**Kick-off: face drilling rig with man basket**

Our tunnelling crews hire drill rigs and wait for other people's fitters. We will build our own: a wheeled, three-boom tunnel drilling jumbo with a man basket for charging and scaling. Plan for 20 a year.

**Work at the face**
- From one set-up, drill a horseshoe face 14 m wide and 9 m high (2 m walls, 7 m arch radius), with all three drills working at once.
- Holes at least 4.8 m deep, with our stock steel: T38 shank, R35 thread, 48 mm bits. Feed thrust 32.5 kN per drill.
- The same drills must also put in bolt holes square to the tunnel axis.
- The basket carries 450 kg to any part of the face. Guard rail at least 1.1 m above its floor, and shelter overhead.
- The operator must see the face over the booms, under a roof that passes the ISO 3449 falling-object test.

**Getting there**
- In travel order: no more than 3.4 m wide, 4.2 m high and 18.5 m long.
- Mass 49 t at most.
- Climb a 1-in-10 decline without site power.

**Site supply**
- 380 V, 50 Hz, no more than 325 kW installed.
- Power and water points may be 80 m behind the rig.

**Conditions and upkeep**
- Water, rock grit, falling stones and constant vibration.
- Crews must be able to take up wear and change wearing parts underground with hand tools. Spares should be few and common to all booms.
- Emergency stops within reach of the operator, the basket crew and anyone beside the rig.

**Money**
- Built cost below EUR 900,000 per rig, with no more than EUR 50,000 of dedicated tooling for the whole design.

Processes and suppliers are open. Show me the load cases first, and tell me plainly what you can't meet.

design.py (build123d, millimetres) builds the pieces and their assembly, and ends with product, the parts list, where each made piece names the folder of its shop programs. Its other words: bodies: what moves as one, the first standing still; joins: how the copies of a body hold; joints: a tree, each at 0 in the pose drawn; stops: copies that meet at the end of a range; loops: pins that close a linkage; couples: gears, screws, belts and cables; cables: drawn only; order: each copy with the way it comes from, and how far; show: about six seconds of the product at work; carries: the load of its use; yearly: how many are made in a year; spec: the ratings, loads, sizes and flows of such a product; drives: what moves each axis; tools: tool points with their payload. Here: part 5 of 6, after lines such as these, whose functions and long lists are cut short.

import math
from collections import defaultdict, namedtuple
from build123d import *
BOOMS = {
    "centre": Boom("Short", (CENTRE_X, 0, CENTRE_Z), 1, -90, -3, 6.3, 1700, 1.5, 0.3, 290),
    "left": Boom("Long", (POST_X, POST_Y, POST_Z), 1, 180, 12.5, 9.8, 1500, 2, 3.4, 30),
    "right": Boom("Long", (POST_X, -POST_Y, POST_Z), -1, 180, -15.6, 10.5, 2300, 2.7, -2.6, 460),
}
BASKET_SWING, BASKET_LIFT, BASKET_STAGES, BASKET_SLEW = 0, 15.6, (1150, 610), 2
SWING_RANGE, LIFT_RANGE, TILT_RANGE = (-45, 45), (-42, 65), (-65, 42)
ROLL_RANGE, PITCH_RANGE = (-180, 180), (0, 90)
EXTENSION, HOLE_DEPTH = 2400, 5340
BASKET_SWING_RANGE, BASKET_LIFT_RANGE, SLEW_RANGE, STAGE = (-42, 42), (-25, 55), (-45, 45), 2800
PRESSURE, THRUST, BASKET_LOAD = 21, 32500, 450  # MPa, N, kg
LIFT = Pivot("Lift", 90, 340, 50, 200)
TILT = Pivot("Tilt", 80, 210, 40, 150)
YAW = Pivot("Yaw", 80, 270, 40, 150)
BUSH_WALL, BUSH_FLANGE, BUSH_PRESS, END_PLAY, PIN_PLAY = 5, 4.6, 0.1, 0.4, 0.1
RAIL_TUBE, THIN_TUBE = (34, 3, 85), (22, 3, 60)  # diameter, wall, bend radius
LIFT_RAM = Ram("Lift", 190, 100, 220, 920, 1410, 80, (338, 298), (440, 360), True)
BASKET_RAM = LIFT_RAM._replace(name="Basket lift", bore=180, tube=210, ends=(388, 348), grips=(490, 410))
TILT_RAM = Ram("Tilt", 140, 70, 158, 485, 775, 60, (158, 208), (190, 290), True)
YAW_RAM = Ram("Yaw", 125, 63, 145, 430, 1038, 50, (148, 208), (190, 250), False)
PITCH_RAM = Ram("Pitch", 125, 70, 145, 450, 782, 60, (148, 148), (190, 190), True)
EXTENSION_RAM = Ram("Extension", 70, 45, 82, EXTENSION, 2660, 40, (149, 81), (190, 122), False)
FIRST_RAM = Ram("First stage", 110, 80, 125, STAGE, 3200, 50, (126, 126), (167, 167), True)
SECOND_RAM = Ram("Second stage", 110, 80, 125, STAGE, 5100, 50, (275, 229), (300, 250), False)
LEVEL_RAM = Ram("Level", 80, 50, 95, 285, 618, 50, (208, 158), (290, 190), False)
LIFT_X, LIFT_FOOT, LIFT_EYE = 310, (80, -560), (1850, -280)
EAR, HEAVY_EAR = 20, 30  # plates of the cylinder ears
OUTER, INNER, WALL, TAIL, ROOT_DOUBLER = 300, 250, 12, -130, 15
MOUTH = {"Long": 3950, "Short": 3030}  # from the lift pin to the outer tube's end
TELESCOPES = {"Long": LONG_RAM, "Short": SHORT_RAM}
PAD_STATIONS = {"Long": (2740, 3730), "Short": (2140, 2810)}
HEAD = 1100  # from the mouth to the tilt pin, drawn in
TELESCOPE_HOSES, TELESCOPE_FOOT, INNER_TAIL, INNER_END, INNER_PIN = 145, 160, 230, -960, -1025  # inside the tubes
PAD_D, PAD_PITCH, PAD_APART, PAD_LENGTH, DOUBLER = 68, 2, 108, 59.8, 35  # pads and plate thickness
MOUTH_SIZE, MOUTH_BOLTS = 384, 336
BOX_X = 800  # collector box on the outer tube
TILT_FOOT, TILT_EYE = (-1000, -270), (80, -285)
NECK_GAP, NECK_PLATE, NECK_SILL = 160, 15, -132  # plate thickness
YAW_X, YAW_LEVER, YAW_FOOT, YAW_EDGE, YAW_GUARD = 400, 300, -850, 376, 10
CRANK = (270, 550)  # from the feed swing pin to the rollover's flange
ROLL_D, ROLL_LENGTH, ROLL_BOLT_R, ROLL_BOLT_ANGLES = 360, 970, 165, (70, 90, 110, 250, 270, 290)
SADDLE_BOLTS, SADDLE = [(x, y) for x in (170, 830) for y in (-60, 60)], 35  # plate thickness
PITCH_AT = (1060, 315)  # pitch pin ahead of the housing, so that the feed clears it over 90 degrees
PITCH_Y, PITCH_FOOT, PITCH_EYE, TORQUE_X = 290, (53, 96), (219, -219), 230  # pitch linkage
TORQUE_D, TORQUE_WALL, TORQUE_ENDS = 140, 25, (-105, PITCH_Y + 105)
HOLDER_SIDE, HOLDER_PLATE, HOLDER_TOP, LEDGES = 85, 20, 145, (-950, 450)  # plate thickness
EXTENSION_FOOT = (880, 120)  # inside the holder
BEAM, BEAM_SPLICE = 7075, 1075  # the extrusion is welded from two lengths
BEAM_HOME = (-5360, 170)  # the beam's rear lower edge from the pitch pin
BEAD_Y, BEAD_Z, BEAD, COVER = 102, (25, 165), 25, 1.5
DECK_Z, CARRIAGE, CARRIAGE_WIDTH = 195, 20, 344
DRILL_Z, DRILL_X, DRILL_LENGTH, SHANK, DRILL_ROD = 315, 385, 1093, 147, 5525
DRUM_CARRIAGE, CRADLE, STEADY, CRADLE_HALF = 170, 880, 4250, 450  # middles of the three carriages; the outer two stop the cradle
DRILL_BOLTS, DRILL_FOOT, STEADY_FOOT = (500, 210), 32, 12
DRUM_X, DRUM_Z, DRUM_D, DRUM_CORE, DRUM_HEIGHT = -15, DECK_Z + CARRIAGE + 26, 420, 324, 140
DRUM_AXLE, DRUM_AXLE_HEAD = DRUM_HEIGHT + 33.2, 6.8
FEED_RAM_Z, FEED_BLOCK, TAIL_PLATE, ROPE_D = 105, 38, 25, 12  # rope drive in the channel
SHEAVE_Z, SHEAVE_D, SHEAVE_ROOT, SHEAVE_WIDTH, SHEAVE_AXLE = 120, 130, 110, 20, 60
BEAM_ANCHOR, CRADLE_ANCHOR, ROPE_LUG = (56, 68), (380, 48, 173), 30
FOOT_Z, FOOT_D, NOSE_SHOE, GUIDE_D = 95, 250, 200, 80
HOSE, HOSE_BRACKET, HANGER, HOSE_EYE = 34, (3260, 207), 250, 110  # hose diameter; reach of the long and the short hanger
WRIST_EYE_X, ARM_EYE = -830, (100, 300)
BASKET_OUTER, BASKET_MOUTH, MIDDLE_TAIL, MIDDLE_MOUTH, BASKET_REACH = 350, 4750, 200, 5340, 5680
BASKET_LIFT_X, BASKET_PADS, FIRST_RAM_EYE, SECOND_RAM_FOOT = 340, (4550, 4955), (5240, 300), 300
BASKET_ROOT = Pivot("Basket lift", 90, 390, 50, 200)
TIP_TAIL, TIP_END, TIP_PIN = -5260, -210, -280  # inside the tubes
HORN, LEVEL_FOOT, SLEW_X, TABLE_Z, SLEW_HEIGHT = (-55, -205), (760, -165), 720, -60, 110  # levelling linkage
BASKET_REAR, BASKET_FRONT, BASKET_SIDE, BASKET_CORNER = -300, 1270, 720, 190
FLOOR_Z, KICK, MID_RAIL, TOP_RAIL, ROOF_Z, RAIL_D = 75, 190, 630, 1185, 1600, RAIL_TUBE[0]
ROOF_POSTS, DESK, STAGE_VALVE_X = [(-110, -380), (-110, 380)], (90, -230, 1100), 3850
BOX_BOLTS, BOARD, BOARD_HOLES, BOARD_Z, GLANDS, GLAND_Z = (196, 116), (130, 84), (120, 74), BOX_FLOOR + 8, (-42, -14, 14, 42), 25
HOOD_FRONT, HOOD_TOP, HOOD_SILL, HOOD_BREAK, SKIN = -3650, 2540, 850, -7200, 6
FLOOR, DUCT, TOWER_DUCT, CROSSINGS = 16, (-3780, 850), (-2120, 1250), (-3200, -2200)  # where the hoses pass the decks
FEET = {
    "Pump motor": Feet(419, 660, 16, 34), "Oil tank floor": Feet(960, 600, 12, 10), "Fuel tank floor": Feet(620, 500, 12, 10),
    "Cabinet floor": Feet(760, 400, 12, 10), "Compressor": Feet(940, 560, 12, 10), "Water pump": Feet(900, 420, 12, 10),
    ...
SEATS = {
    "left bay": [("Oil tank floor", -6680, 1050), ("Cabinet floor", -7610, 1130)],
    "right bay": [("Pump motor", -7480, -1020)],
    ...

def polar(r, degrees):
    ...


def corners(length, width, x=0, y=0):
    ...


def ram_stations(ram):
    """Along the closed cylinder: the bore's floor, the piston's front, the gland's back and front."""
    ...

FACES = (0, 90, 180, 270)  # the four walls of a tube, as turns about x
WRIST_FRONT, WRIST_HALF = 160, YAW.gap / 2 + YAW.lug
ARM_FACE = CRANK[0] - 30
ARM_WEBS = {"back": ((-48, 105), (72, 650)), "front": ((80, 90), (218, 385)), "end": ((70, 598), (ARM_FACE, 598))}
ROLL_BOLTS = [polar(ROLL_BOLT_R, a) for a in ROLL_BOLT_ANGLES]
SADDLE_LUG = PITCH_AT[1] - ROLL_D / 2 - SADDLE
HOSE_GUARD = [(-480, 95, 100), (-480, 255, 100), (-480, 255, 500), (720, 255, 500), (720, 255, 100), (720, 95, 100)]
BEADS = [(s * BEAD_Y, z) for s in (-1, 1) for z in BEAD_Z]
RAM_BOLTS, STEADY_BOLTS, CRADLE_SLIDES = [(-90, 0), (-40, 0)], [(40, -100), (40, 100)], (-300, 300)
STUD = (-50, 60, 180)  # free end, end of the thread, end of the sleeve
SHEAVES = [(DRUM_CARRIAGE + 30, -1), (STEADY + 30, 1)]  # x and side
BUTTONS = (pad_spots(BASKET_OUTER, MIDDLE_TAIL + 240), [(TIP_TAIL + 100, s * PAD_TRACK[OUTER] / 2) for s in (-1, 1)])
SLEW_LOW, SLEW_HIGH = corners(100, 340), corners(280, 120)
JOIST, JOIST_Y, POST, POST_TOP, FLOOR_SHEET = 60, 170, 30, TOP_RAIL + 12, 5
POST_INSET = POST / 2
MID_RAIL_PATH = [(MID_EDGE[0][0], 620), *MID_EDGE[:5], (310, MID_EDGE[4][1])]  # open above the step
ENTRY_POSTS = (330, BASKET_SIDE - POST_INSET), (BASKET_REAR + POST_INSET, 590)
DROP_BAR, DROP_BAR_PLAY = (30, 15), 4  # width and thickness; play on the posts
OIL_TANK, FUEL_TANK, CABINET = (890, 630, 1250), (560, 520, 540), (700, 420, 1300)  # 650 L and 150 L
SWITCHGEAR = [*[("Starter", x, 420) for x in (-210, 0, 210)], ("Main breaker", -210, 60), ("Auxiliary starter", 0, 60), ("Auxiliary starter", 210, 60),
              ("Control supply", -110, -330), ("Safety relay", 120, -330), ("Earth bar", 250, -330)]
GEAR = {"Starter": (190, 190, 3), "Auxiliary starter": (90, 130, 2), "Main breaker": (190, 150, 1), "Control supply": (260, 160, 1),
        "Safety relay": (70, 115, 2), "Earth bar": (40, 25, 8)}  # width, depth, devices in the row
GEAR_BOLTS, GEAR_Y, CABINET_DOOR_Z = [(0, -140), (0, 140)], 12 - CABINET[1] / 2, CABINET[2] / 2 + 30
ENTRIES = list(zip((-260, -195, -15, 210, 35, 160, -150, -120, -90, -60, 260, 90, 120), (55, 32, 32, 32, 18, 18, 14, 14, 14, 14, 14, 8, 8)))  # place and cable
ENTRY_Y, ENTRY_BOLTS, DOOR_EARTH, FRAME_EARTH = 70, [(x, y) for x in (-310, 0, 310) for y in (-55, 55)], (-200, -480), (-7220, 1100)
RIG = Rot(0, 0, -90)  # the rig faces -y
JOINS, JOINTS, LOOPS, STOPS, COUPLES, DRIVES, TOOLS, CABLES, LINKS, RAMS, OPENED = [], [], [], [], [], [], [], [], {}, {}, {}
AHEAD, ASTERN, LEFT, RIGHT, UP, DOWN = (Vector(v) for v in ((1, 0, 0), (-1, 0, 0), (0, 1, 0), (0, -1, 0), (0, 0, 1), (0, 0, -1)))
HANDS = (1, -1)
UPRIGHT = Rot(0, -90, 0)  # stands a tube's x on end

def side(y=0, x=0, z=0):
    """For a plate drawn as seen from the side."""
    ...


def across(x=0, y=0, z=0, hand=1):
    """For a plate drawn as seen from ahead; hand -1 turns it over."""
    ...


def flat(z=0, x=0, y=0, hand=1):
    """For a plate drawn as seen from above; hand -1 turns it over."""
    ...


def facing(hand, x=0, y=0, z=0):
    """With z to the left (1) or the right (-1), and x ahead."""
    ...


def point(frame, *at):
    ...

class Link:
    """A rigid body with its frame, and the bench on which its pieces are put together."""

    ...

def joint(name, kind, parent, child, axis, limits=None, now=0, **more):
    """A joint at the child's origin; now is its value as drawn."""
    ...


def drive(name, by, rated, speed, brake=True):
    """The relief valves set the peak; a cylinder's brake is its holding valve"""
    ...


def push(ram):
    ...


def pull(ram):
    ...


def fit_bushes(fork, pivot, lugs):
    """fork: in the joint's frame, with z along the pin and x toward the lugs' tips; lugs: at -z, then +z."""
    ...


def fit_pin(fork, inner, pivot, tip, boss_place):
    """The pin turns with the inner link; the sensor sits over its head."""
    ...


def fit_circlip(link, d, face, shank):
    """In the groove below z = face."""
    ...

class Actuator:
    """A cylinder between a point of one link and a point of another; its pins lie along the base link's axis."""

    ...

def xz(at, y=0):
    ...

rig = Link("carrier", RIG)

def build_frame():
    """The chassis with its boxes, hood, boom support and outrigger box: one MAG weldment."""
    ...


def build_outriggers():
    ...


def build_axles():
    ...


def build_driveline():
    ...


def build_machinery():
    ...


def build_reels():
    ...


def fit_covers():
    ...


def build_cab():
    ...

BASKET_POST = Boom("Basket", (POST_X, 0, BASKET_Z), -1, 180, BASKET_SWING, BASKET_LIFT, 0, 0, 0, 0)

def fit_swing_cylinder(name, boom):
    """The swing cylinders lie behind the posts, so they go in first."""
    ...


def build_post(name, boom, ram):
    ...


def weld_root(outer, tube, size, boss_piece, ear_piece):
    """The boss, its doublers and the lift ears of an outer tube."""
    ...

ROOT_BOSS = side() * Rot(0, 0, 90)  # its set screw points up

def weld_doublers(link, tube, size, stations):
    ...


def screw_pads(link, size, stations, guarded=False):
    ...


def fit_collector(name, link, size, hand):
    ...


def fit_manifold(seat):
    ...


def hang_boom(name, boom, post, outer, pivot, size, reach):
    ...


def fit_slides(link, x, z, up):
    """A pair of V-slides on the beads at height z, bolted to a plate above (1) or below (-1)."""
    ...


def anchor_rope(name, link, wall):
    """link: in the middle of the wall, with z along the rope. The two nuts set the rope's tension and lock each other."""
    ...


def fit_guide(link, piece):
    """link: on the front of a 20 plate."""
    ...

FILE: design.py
def build_feed(name, hand, holder, extension):
    beam = Link(f"{name} feed", holder.frame * Pos(BEAM_HOME[0] + extension, 0, BEAM_HOME[1]))
    ram = Link(f"{name} feed barrel", beam.frame, beam.steps)
    cradle = Link(f"{name} cradle", beam.frame, beam.steps)
    steel = Link(f"{name} drill rod", beam.frame * Pos(DRILL_X, 0, DRILL_Z), beam.steps)
    joint(f"{name} extension", "slide", holder, beam, AHEAD, (0, EXTENSION), extension)
    joint(f"{name} drill feed", "slide", beam, cradle, AHEAD, (0, HOLE_DEPTH))
    joint(f"{name} feed cylinder", "slide", beam, ram, AHEAD, (0, HOLE_DEPTH / 2))
    joint(f"{name} rotation", "hinge", cradle, steel, ASTERN)

    front = beam.put("Feed beam", flat())
    beam.put("Feed beam tail", flat(), ASTERN * 100, to=front)
    for s in HANDS:
        beam.put("Beam ear", side(s * (EXTENSION_RAM.grips[1] - EAR) / 2, *BEAM_EYE), DOWN * 100, to=front)
    beam.put("Hose bracket", across(HOSE_BRACKET[0], hand=-hand), RIGHT * hand * 200, to=front)
    for k in range(3):
        beam.step([beam.add("Rail cover", across(BEAM * (2 * k + 1) / 6, y, z, 1 if y > 0 else -1)) for y, z in BEADS], AHEAD * (BEAM * (3 - k) / 3 + 50))
    cylinder = [beam.add("Feed rod"), ram.add("Feed barrel")]
    bench = ram.aside()
    bench.steps.append({"put": cylinder})
    for x, s in SHEAVES:
        axle = bench.at(facing(-s, x, s * FEED_BLOCK, SHEAVE_Z))
        sheave = Link(f"{name} {'feed' if s > 0 else 'return'} sheave", axle.frame, bench.steps)
        sheave.put("Sheave", flat(-END_PLAY / 2, hand=-1), DOWN * 50)
        fit_circlip(axle, SHEAVE_AXLE, -SHEAVE_WIDTH, cylinder[1])
        joint(sheave.name, "hinge", ram, sheave, DOWN * s)  # its rope turns it
    beam.take(f"{name} feed cylinder", bench, UP * 500)
    tail = beam.aside(across(-TAIL_PLATE / 2))
    tail.put("Tail plate", flat())
    anchor_rope(f"{name} tail anchor", tail.at(Pos(*BEAM_ANCHOR)), TAIL_PLATE)
    beam.take(f"{name} tail", tail, ASTERN * 250)
    beam.bolts(12, 55, across(-TAIL_PLATE, hand=-1), BEADS)
    beam.bolts(20, 55, across(-TAIL_PLATE, hand=-1), [(0, FEED_RAM_Z)])
    nose = beam.aside(across(BEAM))
    face = nose.put("Nose plate", flat(10))
    stem = nose.put("Foot stem", flat(20, 0, FOOT_Z), UP * 100, to=face)
    nose.put("Foot disc", flat(100, 0, FOOT_Z), UP * 100, to=stem)
    nose.put("Nose shoe", flat(-NOSE_SHOE / 2), DOWN * 100, to=face)
    fit_guide(nose.at(flat(20, 0, DRILL_Z)), "Nose guide")
    anchor_rope(f"{name} nose anchor", nose.at(flat(10, -BEAM_ANCHOR[0], BEAM_ANCHOR[1], -1)), 20)
    beam.take(f"{name} nose", nose, AHEAD * 300)
    beam.bolts(12, 50, across(BEAM + 20), BEADS)
    foot = beam.put("Nose foot", across(BEAM + 110, 0, FOOT_Z), AHEAD * 60)

    top, ends = DECK_Z + CARRIAGE, []
    bed = cradle.aside(Pos(CRADLE, 0, 0))
    deck = bed.put("Drill cradle", flat(top - CARRIAGE / 2))
    for s in HANDS:
        bed.put("Rope lug", across(s * CRADLE_ANCHOR[0], hand=s), DOWN * 100, to=deck)
    for s, rope in zip(HANDS, ("feed", "return")):
        anchor_rope(f"{name} {rope} rope's end", bed.at(across(s * CRADLE_ANCHOR[0], hand=s) * Pos(*CRADLE_ANCHOR[1:])), ROPE_LUG)
    beam.take(cradle.name, bed, UP * 300)
    for piece, x in (("Drum carriage", DRUM_CARRIAGE), ("Steady carriage", STEADY)):
        ends.append(ram.put(piece, flat(top - CARRIAGE / 2, x), UP * 300))
        ram.bolts(16, 50, flat(top, x), RAM_BOLTS)
        fit_slides(ram, x, BEAD_Z[1], 1)
    steady = ram.aside(Pos(STEADY + STEADY_BOLTS[0][0], 0, 0))
    sole = steady.put("Steady foot", flat(top + STEADY_FOOT / 2))
    steady.put("Steady ring", across(z=DRILL_Z), UP * 100, to=sole)
    fit_guide(steady.at(across(10, z=DRILL_Z)), "Steady guide")
    beam.take(f"{name} steady", steady, UP * 300)
    ram.bolts(12, 30, flat(top + STEADY_FOOT, STEADY), STEADY_BOLTS)
    ram.put("Drum washer", flat(top + 10, DRUM_X), UP * 100)
    drum = Link(f"{name} hose drum", ram.frame * flat(DRUM_Z, DRUM_X))
    joint(drum.name, "hinge", ram, drum, DOWN * hand)  # the hoses turn it
    core = drum.put("Drum core", flat())
    for s, z in ((-1, -3), (1, DRUM_HEIGHT + 3)):
        drum.put("Drum cheek", flat(z), UP * s * 100, to=core)
    beam.take(drum.name, drum, UP * 300)
    ram.put("Drum axle", flat(top + DRUM_AXLE, DRUM_X), UP * 250)
    ram.bolts(20, 200, flat(top + DRUM_AXLE + DRUM_AXLE_HEAD, DRUM_X), [(0, 0)])
    for x in CRADLE_SLIDES:
        fit_slides(cradle, CRADLE + x, BEAD_Z[1], 1)
    drill = [cradle.add("Rock drill", Pos(DRILL_X, 0, DRILL_Z)), steel.add("Shank")]
    beam.step(drill, UP * 400)
    cradle.bolts(16, 50, flat(top + DRILL_FOOT, CRADLE), corners(*DRILL_BOLTS))
    string = steel.aside(across(DRILL_LENGTH + SHANK))
    string.put("Drill rod", flat())
    steel.put("Coupling", across(DRILL_LENGTH + SHANK - 95), AHEAD * 110, UP * 300)
    beam.take(f"{name} rod", string, AHEAD * (DRILL_ROD + 200))
    steel.put("Drill bit", across(DRILL_LENGTH + SHANK + DRILL_ROD), AHEAD * 200)

    COUPLES.append({"follows": f"{name} feed cylinder", "drive": f"{name} drill feed", "ratio": 0.5, "cable": True})
    STOPS.extend({"joint": f"{name} drill feed", "at": at, "between": [deck, end]} for at, end in zip((0, HOLE_DEPTH), ends))
    drive(f"{name} drill feed", cylinder, THRUST, 60)  # 65 kN at the piston, halved by the rope
    drive(f"{name} rotation", drill, 671, 292 * 6, brake=False)
    TOOLS.append({"on": foot, "at": list(point(beam.frame, BEAM + 165, 0, DRILL_Z)), "payload_kg": 50})  # an extension rod
    return beam


BEAM_EYE = (EXTENSION_FOOT[0] - EXTENSION_RAM.closed - EXTENSION - BEAM_HOME[0], EXTENSION_FOOT[1] - BEAM_HOME[1])


def build_wrist(name, boom, inner, bench):
    """Tilt, feed swing, rollover and pitch, out to the feed."""
    hand, tilt, yaw = boom.hand, boom.climb - boom.lift, boom.aim - boom.swing
    wrist = Link(f"{name} wrist", inner.frame * Rot(0, -tilt, 0))
    arm = Link(f"{name} arm", wrist.frame * Pos(YAW_X, 0, 0) * Rot(0, 0, yaw))
    roll = Link(f"{name} rollover", arm.frame * Pos(CRANK[0], hand * CRANK[1], 0), bench.steps)
    holder = Link(f"{name} holder", roll.frame * Pos(xz(PITCH_AT)))
    joint(f"{name} tilt", "hinge", inner, wrist, RIGHT, TILT_RANGE, tilt)
    joint(f"{name} feed swing", "hinge", wrist, arm, UP, SWING_RANGE, yaw)
    joint(f"{name} rollover", "hinge", arm, roll, AHEAD, ROLL_RANGE)
    joint(f"{name} pitch", "hinge", roll, holder, LEFT, PITCH_RANGE)
    inboard = RIGHT * hand

    wall = wrist.put("Wrist wall", across(WRIST_FRONT - 15))
    lugs = [wrist.put("Wrist lug", flat(s * (YAW.gap + YAW.lug) / 2), UP * s * 100, to=wall) for s in (-1, 1)]
    cheeks = [wrist.put("Wrist cheek", side(s * (TILT.gap + TILT.lug) / 2), LEFT * s * 100, to=[wall, *lugs]) for s in (hand, -hand)]
    stays = [wrist.put("Yaw stay", flat(s * (YAW_RAM.grips[0] - EAR) / 2, hand=-hand), inboard * 100, to=cheeks[1]) for s in HANDS]
    guard = wrist.put("Yaw guard", side(-hand * (YAW_EDGE + YAW_GUARD / 2)), inboard * 100, to=stays)
    wrist.put("Hose eye", across(WRIST_EYE_X, -hand * (YAW_EDGE + YAW_GUARD), hand=-hand), inboard * 100, to=guard)
    tilt_fork = facing(hand) * Rot(0, 0, 180)
    fit_bushes(wrist.at(tilt_fork), TILT, cheeks[::-1])
    fit_bushes(wrist.at(Pos(YAW_X, 0, 0)), YAW, lugs)
    wrist.at(bench=bench).take(wrist.name, wrist, AHEAD * 1200)
    fit_pin(wrist.at(tilt_fork, bench), inner, TILT, 120, ROOT_BOSS)
    ram = Actuator(f"{name} tilt", TILT_RAM, inner, xz(TILT_FOOT), wrist, xz(TILT_EYE), RIGHT).put(bench, DOWN * 400).pin_foot(bench,
        -hand).pin_tip(bench, -hand)
    drive(f"{name} tilt", ram.copies, push(TILT_RAM) * ram.least_lever(), 5)

    hub_ = arm.put("Yaw boss", flat())
    low = arm.put("Arm plate", flat(-115, hand=hand), DOWN * 100, to=hub_)
    webs = []
    for which, (a, b) in ARM_WEBS.items():
        a, b = Vector(a[0], hand * a[1]), Vector(b[0], hand * b[1])
        webs.append(arm.put(f"Arm {which} web", Pos((a + b) / 2) * Rot(0, 0, math.degrees(math.atan2((b - a).Y, (b - a).X))) * side(), UP * 300,
            to=[low, webs[0]] if which == "end" else low))
    high = arm.put("Arm plate", flat(115, hand=hand), UP * 100, to=[hub_, *webs])
    arm.put("Hose eye", across(ARM_EYE[0], hand * ARM_EYE[1], -125) * Rot(0, 0, -90), DOWN * 100, to=low)
    arm.put("Arm flange", across(ARM_FACE + 15, hand * CRANK[1]), AHEAD * 100, to=[low, high, webs[-1]])
    wrist.at(bench=bench).take(arm.name, arm, AHEAD * 500)
    fit_pin(wrist.at(Pos(YAW_X, 0, 0), bench), arm, YAW, TILT.gap / 2, flat())
    ram = Actuator(f"{name} feed swing", YAW_RAM, wrist, (YAW_FOOT, -hand * YAW_LEVER, 0), arm, (0, -hand * YAW_LEVER, 0), UP * hand)
    ram.put(wrist.at(bench=bench), inboard * -15, AHEAD * 1800).pin_foot(bench, hand).pin_tip(bench, hand)
    drive(f"{name} feed swing", ram.copies, pull(YAW_RAM) * ram.least_lever(), 5)

    actuator = [Link(arm.name, roll.frame).add("Rollover shaft"), roll.add("Rollover housing")]
    roll.step(actuator, AHEAD * 200)
    Link(arm.name, roll.frame, bench.steps).bolts(24, 65, across(-30, hand=-1), ROLL_BOLTS)
    drive(f"{name} rollover", actuator, 28000, 10)
    saddle = roll.aside()
    sole = saddle.put("Saddle plate", flat((ROLL_D + SADDLE) / 2, hand=hand))
    lugs = [saddle.put("Saddle lug", side(s * (TILT.gap + TILT.lug) / 2, *PITCH_AT), UP * 100, to=sole) for s in (-hand, hand)]
    ears = [hand * PITCH_Y + s * (PITCH_RAM.grips[0] - EAR) / 2 for s in (-hand, hand)]
    for y in ears:
        saddle.put("Saddle ear", side(y, *PITCH_FOOT), DOWN * 100, to=sole)
    pitch_fork = facing(-hand, PITCH_AT[0], 0, PITCH_AT[1])
    fit_bushes(saddle.at(pitch_fork), TILT, lugs[::-1])
    roll.take(f"{name} saddle", saddle, UP * 400)
    roll.bolts(24, 70, flat(ROLL_D / 2 + SADDLE), SADDLE_BOLTS)

    hub_ = holder.put("Tilt boss", ROOT_BOSS)
    plates = [holder.put("Holder side", side(-hand * HOLDER_SIDE), inboard * 100, to=hub_)]
    floors = [holder.put(piece, side(), inboard * -300, to=plates[0]) for piece in ("Holder floor", "Holder chin")]
    plates.append(holder.put("Holder side", side(hand * HOLDER_SIDE), inboard * -100, to=[hub_, *floors]))
    tube = holder.put("Torque tube", facing(hand, TORQUE_X, hand * TORQUE_ENDS[0]), inboard * -300, to=plates)
    for y in ears:
        holder.put("Pitch lever", side(y), inboard * -300, to=tube)
    for s, y in zip((-1, 1), TORQUE_ENDS):
        holder.put("Torque cap", side(hand * (y + 3 * s), TORQUE_X), inboard * -s * 50, to=tube)
    for s, sheet in zip((-hand, hand), plates):
        for x in LEDGES:
            holder.put("Holder ledge", flat(HOLDER_TOP + 10, x, hand=s), UP * 100, to=sheet)
    valve = holder.at(facing(-hand, -640, -hand * (HOLDER_SIDE + HOLDER_PLATE / 2), 40))
    valve.put("Valve pad", flat(10), UP * 200, to=plates[0])
    holder.put("Hose guard", Pos(HOSE_GUARD[0][0] + HOSE_GUARD[-1][0], 0, 0) * Rot(0, 0, 180) if hand > 0 else flat(), inboard * 200, to=plates[0])
    fit_manifold(valve)
    roll.take(holder.name, holder, UP * 600)
    fit_pin(roll.at(pitch_fork), holder, TILT, SADDLE_LUG, ROOT_BOSS)
    ram = Actuator(f"{name} pitch", PITCH_RAM, roll, xz(PITCH_FOOT, hand * PITCH_Y), holder, xz(PITCH_EYE, hand * PITCH_Y), RIGHT)
    ram.put(roll, DOWN * 500).pin_foot(bench, -hand).pin_tip(bench, -hand)
    drive(f"{name} pitch", ram.copies, pull(PITCH_RAM) * PITCH_EYE[0] / 1000, 8)

    beam = build_feed(name, hand, holder, boom.extension)
    ram = Actuator(f"{name} extension", EXTENSION_RAM, holder, xz(EXTENSION_FOOT), beam, xz(BEAM_EYE), LEFT, False).put(roll, UP * 600).pin_foot(bench, hand)
    roll.take(beam.name, beam, UP * 700)
    ram.pin_tip(bench, hand)
    for x in LEDGES:
        fit_slides(holder.at(bench=bench), x, BEAM_HOME[1] + BEAD_Z[0], -1)
    drive(f"{name} extension", ram.copies, pull(EXTENSION_RAM), 150)


def build_boom(name, boom):
    post, mouth, stations = LINKS[f"{name} post"], MOUTH[boom.size], PAD_STATIONS[boom.size]
    size = TELESCOPES[boom.size]
    outer = Link(f"{name} boom", post.frame * Pos(LIFT_X, 0, 0) * Rot(0, -boom.lift, 0))
    inner = Link(f"{name} telescope", outer.frame * Pos(mouth + HEAD + boom.telescope, 0, 0))
    joint(f"{name} lift", "hinge", post, outer, RIGHT, LIFT_RANGE, boom.lift)
    joint(inner.name, "slide", outer, inner, AHEAD, (0, size.stroke), boom.telescope)

    tube = outer.put(f"{boom.size} outer tube", flat())
    weld_root(outer, tube, OUTER, "Lift boss", "Lift ear")
    outer.put("Mouth flange", across(mouth - 10), AHEAD * 100, to=tube)
    doublers = weld_doublers(outer, tube, OUTER, stations)
    for (x, y, _), seat in zip(hangers(boom), (tube, *[doublers[x, 90 * boom.hand % 360] for x in stations])):
        outer.put("Hose hanger", across(x, boom.hand * (y + HANGER), hand=-boom.hand), RIGHT * boom.hand * 100, to=seat)
    fit_collector(name, outer, OUTER, boom.hand)
    outer.put("Scraper", across(mouth + 4), AHEAD * 100)
    outer.put("Scraper frame", across(mouth + 12), AHEAD * 100)
    outer.bolts(12, 35, across(mouth + 16), corners(MOUTH_BOLTS, MOUTH_BOLTS))

    tube = inner.put(f"{boom.size} inner tube", flat())
    flange = inner.put("Neck flange", across(INNER_END + 10), AHEAD * 100, to=tube)
    skins = [inner.put(piece, side(), AHEAD * 200, to=flange) for piece in ("Neck back", "Neck belly")]
    plates = [inner.put("Neck side", side(s * (NECK_GAP + NECK_PLATE) / 2), LEFT * s * 200, to=[tube, flange, *skins]) for s in HANDS]
    inner.put("Tilt boss", ROOT_BOSS, LEFT * 300, to=plates)
    ram = Actuator(inner.name, size, outer, (TELESCOPE_FOOT, 0, 0), inner, (INNER_PIN, 0, 0), LEFT, False).put(inner, ASTERN * mouth).pin_tip(inner, boom.hand)
    outer.take(inner.name, inner, AHEAD * mouth)
    drive(inner.name, ram.pin_foot(outer, boom.hand).copies, push(size), 150)
    screw_pads(outer, OUTER, stations)
    build_wrist(name, boom, inner, outer)
    hang_boom(name, boom, post, outer, LIFT, LIFT_RAM, LIFT_X)


def hangers(boom):
    """The eyes on a left-hand outer tube."""
    (rear, front), y = PAD_STATIONS[boom.size], -OUTER / 2 - HANGER
    return (1100, y, 0), (rear - 110, y - DOUBLER, 0), (front + 110, y - DOUBLER, 0)


def build_basket(basket):
    hub_ = basket.put("Basket hub", flat(7.5))
    height = FLOOR_Z - JOIST / 2
    joists = [basket.put("Basket joist", Pos(0, s * JOIST_Y, height), UP * 100, to=hub_) for s in HANDS]
    bearers = [basket.put("Basket bearer", Pos(x, 0, height) * Rot(0, 0, 90 * s), UP * 100, to=joist) for s,
        joist in zip(HANDS, joists) for x in (ROOF_POSTS[0][0], 940)]
    floor = basket.put("Basket floor", flat(FLOOR_Z + FLOOR_SHEET / 2), UP * 100, to=[*joists, *bearers])
    ((entry, y), (rear, rear_y)), front = ENTRY_POSTS, BASKET_FRONT - POST_INSET
    spots = [(x, s * y) for s in HANDS for x in (entry, 960)] + [(front, s * 430) for s in HANDS] + [(rear, s * rear_y) for s in HANDS]
    masts = [basket.put("Roof post", Pos(*at) * UPRIGHT, UP * 100, to=floor) for at in ROOF_POSTS]
    kicks = [basket.put("Kick plate", flat(10 + KICK / 2, hand=s), RIGHT * s * 900, to=floor) for s in HANDS]
    posts = [basket.put("Basket post", Pos(*at) * UPRIGHT, UP * 200, to=kicks[at[1] > 0]) for at in spots]
    basket.put("Basket step", side(BASKET_SIDE + 9, -100), LEFT * 100, to=kicks[1])
    rail, halves = basket.put("Mid rail", flat(MID_RAIL), UP * 1100, to=posts), []
    shut, raised = MID_RAIL + THIN_TUBE[0] / 2, TOP_RAIL - RAIL_D / 2 - DROP_BAR[1]
    gate = Link("drop bar", basket.frame * flat(shut), basket.steps)
    joint(gate.name, "slide", basket, gate, UP, (0, raised - shut), holds_by="hand")
    bar = gate.put("Drop bar", flat(), UP * 600, LEFT * 300)
    for s in HANDS:
        halves.append(basket.put("Top rail", flat(TOP_RAIL, hand=s), UP * 600, to=[*halves, *[post for post, at in zip(posts, spots) if s * at[1] < 0]]))
    STOPS.extend({"joint": gate.name, "at": at, "between": [bar, stop]} for at, stop in ((0, rail), (raised - shut, halves[1])))
    basket.put("Tool tray", side(ROOF_POSTS[0][1] - 175, ROOF_POSTS[0][0] - 40, 850), UP * 900, to=masts[0])
    desk = basket.at(Pos(DESK))
    desk.put("Panel shelf", flat(-7.5), UP * 600, to=masts[0])
    ribs = [basket.put("Roof rib", flat(ROOF_Z - 20, 0, y), UP * 100, to=mast) for (_, y), mast in zip(ROOF_POSTS, masts)]
    basket.put("Basket roof", side(), UP * 300, to=[*masts, *ribs])
    for post, at in zip(posts, spots):
        basket.put("Post plug", flat(POST_TOP, *at), UP * 30, to=post, by="press")
    for end, before in (MID_RAIL_PATH[:2], MID_RAIL_PATH[:-3:-1]):
        mouth = Location(Plane((*end, MID_RAIL), z_dir=Vector(end) - Vector(before)))
        basket.at(mouth).put("Rail plug", flat(), UP * 30, to=rail, by="press")
    desk.put("Basket panel", flat(), UP * 120, AHEAD * 1500)
    desk.bolts(12, 25, flat(10), corners(200, 380), UP * 150, AHEAD * 1500)
    return floor


def build_basket_boom():
    post = LINKS["basket post"]
    outer = Link("basket boom", post.frame * Pos(BASKET_LIFT_X, 0, 0) * Rot(0, -BASKET_LIFT, 0))
    middle = Link("basket first stage", outer.frame * Pos(BASKET_STAGES[0], 0, 0))
    inner = Link("basket second stage", middle.frame * Pos(BASKET_REACH + BASKET_STAGES[1], 0, 0))
    bracket = Link("basket bracket", inner.frame * Rot(0, BASKET_LIFT, 0))
    basket = Link("basket", bracket.frame * Pos(SLEW_X, 0, TABLE_Z + SLEW_HEIGHT) * Rot(0, 0, BASKET_SLEW))
    joint("basket lift", "hinge", post, outer, RIGHT, BASKET_LIFT_RANGE, BASKET_LIFT)
    joint(middle.name, "slide", outer, middle, AHEAD, (0, STAGE), BASKET_STAGES[0])
    joint(inner.name, "slide", middle, inner, AHEAD, (0, STAGE), BASKET_STAGES[1])
    joint("basket level", "hinge", inner, bracket, LEFT, BASKET_LIFT_RANGE, BASKET_LIFT)
    joint("basket slew", "hinge", bracket, basket, UP, SLEW_RANGE, BASKET_SLEW)

    stage_foot = (FIRST_RAM_EYE[0] - FIRST_RAM.closed, FIRST_RAM_EYE[1])
    for link, piece, size, x, ear, at in ((outer, "Basket outer tube", BASKET_OUTER, BASKET_PADS[0], "Ram ear", stage_foot),
                                          (middle, "Basket middle tube", OUTER, BASKET_PADS[1], "Stage ear", FIRST_RAM_EYE)):
        tube = link.put(piece, flat())
        if link is outer:
            weld_root(outer, tube, size, "Basket lift boss", "Basket lift ear")
            valve = outer.at(facing(-1, STAGE_VALVE_X, -size / 2, 60))
            valve.put("Valve pad", flat(10), UP * 100, to=tube)
        doublers = weld_doublers(link, tube, size, [x])
        seat, below = (doublers[x, 180], DOUBLER) if link is outer else (tube, 0)
        guard = link.put("Pad guard", across(x, 0, -size / 2 - below), DOWN * 200, to=seat)
        link.put("Hose hanger", across(x - 110, -134, -size / 2 - 75, -1), RIGHT * 100, to=guard)
        for s in HANDS:
            link.put(ear, side(s * (FIRST_RAM.grips[0] - EAR) / 2, *at) * Rot(0, 0, 90), UP * 100, to=tube)
    fit_manifold(valve)
    fit_collector("basket", outer, BASKET_OUTER, BASKET_POST.hand)
    tube = inner.put("Basket inner tube", flat())
    flange = inner.put("Neck flange", across(TIP_END + 10), AHEAD * 100, to=tube)
    plates = [inner.put("Tip side", side(s * (NECK_GAP + NECK_PLATE) / 2), AHEAD * 100, to=flange) for s in HANDS]
    inner.put("Tilt boss", ROOT_BOSS, LEFT * 300, to=plates)
    for link, size, spots in ((middle, OUTER, BUTTONS[0]), (inner, INNER, BUTTONS[1])):
        for turn in FACES:
            wall = link.at(Rot(turn, 0, 0))
            wall.step([wall.add("Tail pad", flat(size / 2, *at)) for at in spots], UP * 50)
    ram = Actuator(inner.name, SECOND_RAM, middle, (SECOND_RAM_FOOT, 0, 0), inner, (TIP_PIN, 0, 0), LEFT, False).put(inner, ASTERN * 5200).pin_tip(inner)
    middle.take(inner.name, inner, AHEAD * 5200)
    drive(inner.name, ram.pin_foot(middle).copies, push(SECOND_RAM), 150)
    screw_pads(middle, OUTER, BASKET_PADS[1:], guarded=True)
    outer.take(middle.name, middle, AHEAD * 3600)
    screw_pads(outer, BASKET_OUTER, BASKET_PADS[:1], guarded=True)
    ram = Actuator(middle.name, FIRST_RAM, outer, xz(stage_foot), middle, xz(FIRST_RAM_EYE), LEFT, False).put(outer, UP * 300).pin_foot(outer).pin_tip(outer)
    drive(middle.name, ram.copies, push(FIRST_RAM), 150)

    table = bracket.put("Slew table", flat(TABLE_Z - 10, SLEW_X))
    cheeks = [bracket.put("Level cheek", side(s * (TILT.gap + TILT.lug) / 2), DOWN * 100, to=table) for s in HANDS]
    fork = facing(-1) * Rot(0, 0, 180)
    fit_bushes(bracket.at(fork), TILT, cheeks)
    slew = [bracket.add("Slew housing", flat(TABLE_Z, SLEW_X)), basket.add("Slew ring", flat(-SLEW_HEIGHT))]
    bracket.step(slew, UP * 200)
    bracket.bolts(16, 45, flat(TABLE_Z - 20, SLEW_X, hand=-1), SLEW_LOW)
    drive("basket slew", slew, 3000, 6)
    ram = Actuator("basket level", LEVEL_RAM, bracket, xz(LEVEL_FOOT), inner, xz(HORN), LEFT).put(outer, DOWN * 300).pin_tip(outer)
    bracket.at(bench=outer).take(bracket.name, bracket, UP * 600)
    fit_pin(bracket.at(fork, outer), inner, TILT, 110, ROOT_BOSS)
    drive("basket level", ram.pin_foot(outer).copies, push(LEVEL_RAM) * ram.least_lever(), 5)
    floor = build_basket(basket)
    basket.at(bench=outer).take("basket", basket, UP * 700)
    basket.at(bench=outer).bolts(16, 40, flat(15), SLEW_HIGH, UP * 800, AHEAD * 1500)
    TOOLS.append({"on": floor, "at": list(point(basket.frame, (BASKET_REAR + BASKET_FRONT) / 2, 0, FLOOR_Z)), "payload_kg": BASKET_LOAD})
    hang_boom("basket", BASKET_POST, post, outer, BASKET_ROOT, BASKET_RAM, BASKET_LIFT_X)


def build_booms():
    posts = {**BOOMS, "basket": BASKET_POST}
    rams = {name: fit_swing_cylinder(name, boom) for name, boom in posts.items()}
    for name, boom in posts.items():
        build_post(name, boom, rams[name])
    build_basket_boom()
    for name, boom in BOOMS.items():
        build_boom(name, boom)


build_frame()
build_axles()
build_driveline()
build_outriggers()
build_machinery()
build_reels()
build_cab()
build_booms()
fit_covers()


# ================================================================ hoses, ropes and cables
# Hoses are drawn without their spiral wrap and end fittings
SIGNAL, POWER, EARTH, ROPE = "grey plastic", "orange plastic", "green plastic", "stainless steel"


def on(body, *spots, hand=1):
    """Points in a link's frame, given for a left-hand boom."""
    return [(body, point(LINKS[body].frame, x, hand * y, z)) for x, y, z in spots]


def headings(marks):
    """At each point, the way from the point before to the point after."""
    spots = [at for _, at in marks]
    return [(after - before).normalized() for before, after in zip(spots[:1] + spots, spots[1:] + spots[-1:])]


def strand(marks, reach, degrees):
    """One hose of a bundle, beside the bundle's middle line."""
    moved, aside = [], Vector(1, 0, 1)
    for (body, at), heading in zip(marks, headings(marks)):
        aside = (aside - heading * aside.dot(heading)).normalized()
        u, v = polar(reach, degrees)
        moved.append((body, at + aside * u + heading.cross(aside) * v))
    return moved


def lay(d, marks, finish="black rubber"):
    CABLES.append({"d": d, "finish": finish, "through": [[body, list(at), list(heading)] for (body, at), heading in zip(marks, headings(marks))]})


def lay_pair(d, marks):
    """The two lines of a cylinder or motor."""
    for degrees in (0, 180):
        lay(d, strand(marks, d / 2 + 0.5, degrees))


def to_port(marks, name):
    """Leads a line into the near side of a cylinder's holding valve."""
    ram = RAMS[name]
    x, z = ram_stations(ram.ram)[0] + 45, ram.ram.tube / 2 + (15 if ram.ram.piped else 5)
    near = math.copysign(1, point(ram.frame.inverse(), *marks[-1][1]).Y)
    return marks + [(ram.shell.name, point(ram.frame, x, near * y, z)) for y in (110, 30)]


def gland(boom, k):
    """The way to a terminal of the collector board, in a left-hand boom's frame."""
    z = (BASKET_OUTER if boom is BASKET_POST else OUTER) / 2 + GLAND_Z
    return [(BOX_X + GLANDS[k], y, z) for y in (-150, -95, 5 - BOARD[1] / 2)]


HIGH_ROOT = [(-1425, 1150, 1850), (-1290, 1200, 1960), (-1155, 1230, 2020), (-850, 1100, 2050), (-480, 830, 2100)]  # from the valve bank, through the support
LOW_ROOT = [(-1425, -1150, 1550), (-1290, -1170, 1565), (-1155, -1180, 1590), (-1040, -1120, 1680), (-1000, -930, 1960), (-840, -760, 2040)]


def lay_root(name, boom):
    """The lines to a boom's swing and lift cylinders, their sensors and the collector box."""
    def at(link, *spots):
        return on(f"{name} {link}" if link else "carrier", *spots, hand=boom.hand)

    x, y, z = boom.root
    trunk = at("", *(HIGH_ROOT if y else LOW_ROOT))
    swing, lift, bus = {
        "Long": ([(-480, 680, 2330), (-740, 640, 2750), (-930, 520, 2800)], [(-150, 800, 2120)],
            [(-1415, 1200, 2740), (-1155, 1230, 2900), (-900, 950, 2830), (-500, 800, 2850)]),
        "Short": ([(-700, -560, 2140), (-740, -380, 2170)], [(-300, -620, 1850), (200, -420, 1680)],
            [(-1415, -1200, 2200), (-1155, -1260, 2110), (-800, -900, 2140), (-200, -600, 2300)]),
        "Basket": ([(-620, -700, 2150), (-720, -720, 2500)], [(-600, -640, 2200), (-350, -440, 2480)],
            [(-1415, -1200, 2350), (-1290, -1270, 2700), (-1155, -1260, 2900), (-800, -700, 2990), (-300, -400, 3350)]),
    }[boom.size]
    lay_pair(16, to_port(strand(trunk, 80, 0) + at("", *swing), f"{name} swing"))
    lay_pair(20, to_port(strand(trunk, 85, 180) + at("", *lift), f"{name} lift"))
    lay(9, at("", *bus) + at("boom", (450, -330, 230), *gland(boom, 0)), SIGNAL)
    reach, face = (BASKET_LIFT_X, 285) if boom is BASKET_POST else (LIFT_X, 260)
    plug = at("post", (reach - 45, face, 0), (reach - 110, face, 30))
    lay(6, plug + at("post", (reach - 60, face - 60, 250)) + at("boom", (350, -100, 310), (720, -260, 270), *gland(boom, 1)), SIGNAL)
    lay(6, plug + at("post", (reach - 130, face - 30, 200)) + at("", (x - 90, abs(y) + 90, z + 220), (x - 90, abs(y) + 10, z + 205),
        (x - 45, abs(y), z + 205)), SIGNAL)
    return at, trunk


def lay_boom(name, boom):
    def through(link, x, y, z):
        return at(link, (x - 45, y, z), (x + 45, y, z))

    at, trunk = lay_root(name, boom)
    first, rear, front = hangers(boom)
    y, store = rear[1], (rear[0] + front[0]) / 2  # the telescope draws on the loop between the hangers
    lay_pair(16, at("boom", (TELESCOPE_FOOT + 100, 0, 84), (TELESCOPE_FOOT + 35, 0, 94), (TELESCOPE_HOSES, 0, 150), (TELESCOPE_HOSES, -50, 300),
        (170, -250, 330), (150, -420, -150)) + strand(trunk, 80, 90)[::-1])
    along = [*through("boom", *first), *at("boom", (rear[0] - 500, y, -60), rear, (store - 220, y, -350), (store - 190, y, -1350), (store, y, -1560),
        (store + 190, y, -1350),
                                           (store + 220, y, -350), front, (front[0] + 380, y, -380)),
             *at("telescope", (-1700, -450, -480)), *at("wrist", (WRIST_EYE_X, -YAW_EDGE - YAW_GUARD - HOSE_EYE, 0))]
    lead = trunk + at("boom", (450, -440, -520), (870, -405, -50))
    sling, eye_ = at("wrist", (-450, -500, -230), (-60, -400, -520), (170, 60, -440)), at("arm", (*ARM_EYE, -125 - HOSE_EYE))
    loop = at("rollover", (130, -270, -480)) + at("holder", (-480, -260, -1010), (-110, -60, -830), (60, -20, -440), (260, -230, -210), (230, -430, 60),
        (-50, -400, 280), (-480, -350, 330))
    bundle = lead + along + sling + eye_ + loop
    wrist, arm = len(lead + along), len(lead + along + sling)
    hoses = [strand(bundle, HOSE + 2, 60 * k) for k in range(6)]
    thin = [strand(bundle, HOSE + 18, 60 * k + 30)[:wrist] for k in range(5)]

    wrap, (bracket_x, bracket_y) = DRUM_CORE / 2 + HOSE / 2 + 3, HOSE_BRACKET
    for k, hose in enumerate(hoses[:4]):  # round the drum to the drill: percussion, return, rotation, water with air; twin lines are drawn as one
        z = DRUM_Z + (k + 0.5) * DRUM_HEIGHT / 4
        lay(HOSE, [*hose, *at("feed", *[(bracket_x + u, -bracket_y, z) for u in (200, 0, -200)]),
            *at("feed barrel", *[(DRUM_X + u, v, z) for u, v in [(300, -wrap), *[polar(wrap, a) for a in range(270, 89, -45)]]]),
                   *at("cradle", (330, 225, z), (520, 195, z), (580, 68, z))])
    lay(HOSE, hoses[4][:-2] + at("holder", (-100, -420, 90), (-400, -280, 40), (-575, -190, 40)))  # twin line to the manifold
    lay(HOSE, hoses[5][:wrist] + at("wrist", (-520, -520, -350), (-150, -470, -950), (350, -400, -1220), (640, -260, -950), (330, 150, -400))
        + hoses[5][arm:arm + 1]
        + at("rollover", (150, -200, -520), (520, -150, -640), (660, -50, -430), (540, 0, -210)))  # twin line to the rollover
    for k, y in enumerate((-10, 10)):
        lay(16, to_port(thin[k] + at("wrist", (-600, -480 + y, -200), (-620, -330, -420 + y)), f"{name} tilt"))
        lay(16, thin[k + 2] + at("wrist", (-560, -530 + y, 20), (-470 + y, -460, 15), (-560, -415, y), (-650, -412, y), (-710, -383, y)))  # feed swing
    lay_pair(16, to_port(at("holder", (-705, -170, 10), (-1000, -220, -20), (-1300, -20, -40), (-1260, 400, -150), (-1020, 560, -260), (-880, 490, -300)), f"{name} pitch"))
    lay_pair(16, at("holder", (-600, -190, -20), (-450, -250, -120), (300, -170, -130), (700, -40, -110), (765, 0, 69)))  # extension
    lay_pair(16, at("holder", (-705, -200, 70), (-950, -260, 20), (-1200, -270, -40)) + at("feed", (bracket_x + 220, -bracket_y, 140))
             + through("feed", bracket_x, -bracket_y, 150)[::-1]
             + at("feed", (2900, -207, 135), (100, -207, 105), (-110, -170, 115), (-110, -75, 125), (-45, -55, 125), (5, -55, 125),
                 (42, -26, 112)))  # feed cylinder

    lay(9, at("boom", *gland(boom, 2)[::-1], (900, -330, 90)) + bundle[len(lead):-2]
        + at("holder", (-150, -470, 140), (-520, -400, 70), (-608, -295, 70)), SIGNAL)
    lay(6, at("holder", (-608, -295, 10), (-540, -360, 0), (-300, -240, 0)) + at("rollover", (PITCH_AT[0] - 45, -185, PITCH_AT[1])), SIGNAL)
    lay(9, at("boom", *gland(boom, 3)[::-1], (930, -300, 110)) + thin[4][len(lead):]
        + at("wrist", (-450, -450, 170), (100, -100, 230), (YAW_X - 45, 0, 215)), SIGNAL)
    lay(6, at("wrist", (YAW_X - 45, 0, 215), (240, 60, 215), (200, 185, 120), (130, 185, 10), (45, 185, 0)), SIGNAL)

    (reach, y, z), radius = CRADLE_ANCHOR, (SHEAVE_ROOT + ROPE_D) / 2
    for (x, s), wall in zip(SHEAVES, (BEAM + 10, -TAIL_PLATE / 2)):  # return rope and feed rope, 100 kN at break
        turn = [(-120, -radius), (-40, -radius), *[polar(radius + 1, a) for a in range(-90, 91, 45)], (-40, radius)]
        lay(ROPE_D, on(f"{name} feed", *[(wall + s * (STUD[2] + u), s * BEAM_ANCHOR[0], BEAM_ANCHOR[1]) for u in (0, 100)])
            + on(f"{name} feed barrel", *[(x + s * u, s * y, SHEAVE_Z + w) for u, w in turn])
            + on(f"{name} cradle", *[(CRADLE + s * (reach + STUD[2] + u), s * y, z) for u in (30, 0)]), ROPE)


def lay_basket():
    at, trunk = lay_root("basket", BASKET_POST)
    valve = STAGE_VALVE_X
    lay_pair(24, trunk + at("", (-560, -620, 2300), (-350, -450, 3000)) + on("basket boom", (300, 280, 240), (1000, 130, 290), (1600, -130, 230),
        (3500, -140, 200), (valve - 30, -230, 230), (valve, -260, 120)))
    lay_pair(16, to_port(on("basket boom", (valve + 40, -280, 120), (valve - 60, -270, 300), (2500, -230, 330), (2230, -210, 370)), "basket first stage"))
    lay_pair(16, strand(trunk, 60, 90) + at("", (-620, -560, 2400)) + at("post", (330, -360, 100))
        + on("basket boom", (120, 120, 330), (145, 0, 175), (250, 0, 110), (600, 0, 100))
             + on("basket first stage", (MIDDLE_TAIL, 0, 90), (SECOND_RAM_FOOT + 100, 0, 76)))
    lay(9, at("boom", *gland(BASKET_POST, 2)[::-1]) + on("basket boom", (1000, 150, 230), (1600, -160, 190), (3500, -175, 190), (valve - 32, -400, 160),
        (valve - 32, -375, 90)), SIGNAL)
    sleeve = [*on("basket boom", (valve - 65, -265, 60), (3400, -330, 290), (2900, -330, 200), (3300, -350, -100), (4340, -384, -245),
        (4540, -384, -255), (5400, -330, -560)),
              *on("basket first stage", (4880, -300, -970), (5550, -300, -1340), (5950, -300, -1330), (5750, -320, -1000), (5350, -360, -640),
                  (4845, -384, -225), (4500, -390, -100)),
              *on("basket second stage", (-2200, -340, 300), (-2160, -310, 800), (-1660, -300, 800), (-1050, -300, 390), (-240, -300, -420),
                  (480, -300, -780), (880, -300, -1100),
                  (1160, -300, -1080), (980, -300, -780), (370, -310, -340)),
              *on("basket bracket", (-20, -330, -260), (-130, -340, -80), (40, -340, 70), (330, -330, 0))]
    lay(70, sleeve)  # level and slew lines and the cables of panel and level sensor, drawn as their one sleeve
    lay(6, at("boom", *gland(BASKET_POST, 3)[::-1]) + on("basket boom", (1000, 170, 245), (1600, -160, 203), (3500, -180, 203), (valve - 130, -290, 170)) + sleeve[:1], SIGNAL)
    lay(6, sleeve[-1:] + on("basket bracket", (390, -270, 10), (300, -195, 15), (130, -185, 5), (45, -185, 0)), SIGNAL)
    lay_pair(16, to_port(sleeve[-1:] + on("basket bracket", (560, -310, -120), (630, -230, -290)), "basket level")[:-2]
        + on("basket bracket", (635, -60, -310), (635, 0, -230)))
    lay_pair(16, sleeve[-1:] + on("basket bracket", (700, -320, -10), (1060, -150, -12), (1020, 100, -12), (1000, 200, -12)))
    lay(9, sleeve[-1:] + on("basket", (-350, -300, 0), (-340, -280, 250), (-130, -280, 600), (-150, -250, 1080),
        *[(DESK[0] - x, DESK[1], DESK[2] + 70) for x in (190, 155)]), SIGNAL)


def sweep_in(x, y, z, radius):
    """Straight up through a lid at z, and over toward the rig's middle."""
    return [(x, y, z - 70), (x, y, z - 24), *[(x, y - radius + u, z + v) for u, v in (polar(radius, a) for a in (0, 20, 50, 90))]]

def lay_cabinet():
    """The wiring in the switch cabinet. Gives, for each cable that leaves it, its way from its device to the underside of the roof."""
    _, x, y = SEATS["left bay"][1]
    sole = HOOD_SILL + FLOOR + FEET["Cabinet floor"].foot
    top = sole + CABINET[2]
    breaker, supply, relay, earth = ([piece for piece, *_ in SWITCHGEAR].index(name) for name in ("Main breaker", "Control supply", "Safety relay", "Earth bar"))

    def terminal(k, u, v, out=50):
        piece, a, b = SWITCHGEAR[k]
        return on("carrier", *[(x + a + u, y + GEAR_Y + GEAR[piece][1] + reach, sole + CABINET[2] / 2 + b + v) for reach in (0, out)])

    def wire(d, start, end, finish=POWER):
        middle = point(RIG.inverse(), *(start[1][1] + end[1][1]) / 2)
        lay(d, start + on("carrier", (middle.X, y + 125, middle.Z)) + end[::-1], finish)

    for k in range(supply + 1):
        if k != breaker:
            wire(22 if k < breaker else 12, terminal(breaker, 15 * k - 10, 100 - 25 * k, 90), terminal(k, 30, 90, 90))
    for k in range(relay):  # 24 V to the relay, and from it to the coils and the breaker's trip
        wire(6, terminal(relay, 0, 110 - 15 * k), terminal(k, 25, -50), SIGNAL)
    boss_ = (x + DOOR_EARTH[0], y + CABINET[1] / 2 + SKIN - 35, sole + CABINET_DOOR_Z + DOOR_EARTH[1])
    lay(8, terminal(earth, 0, -105, 200) + on("carrier", (x, y + 90, boss_[2]), (boss_[0], boss_[1] - 50, boss_[2])) + [("cabinet door", point(RIG, *boss_))], EARTH)
    wire(14, terminal(earth, 0, 105, 180), terminal(breaker, -60, -100), EARTH)  # the supply's earth core

    sources = [(breaker, -50), (0, 15), (1, -15), (2, 0), (4, 20), (5, -20), *[(supply, u) for u in (-40, -10, 20, 50)], (earth, 0), (relay, -15), (relay, 15)]
    ways = []
    for (u, _), (k, beside) in zip(ENTRIES, sources):
        rise = [(x + u, y + ENTRY_Y, sole + CABINET[2] / 2 + SWITCHGEAR[k][2] + 130), *sweep_in(x + u, y + ENTRY_Y, top + 40, 165)]
        ways.append(terminal(k, beside, -100)[:1] + on("carrier", *rise, (x + u + 60, 830 - 0.3 * u, 2380), (x + u + 280, 620 - 0.55 * u, 2380)))
    return ways
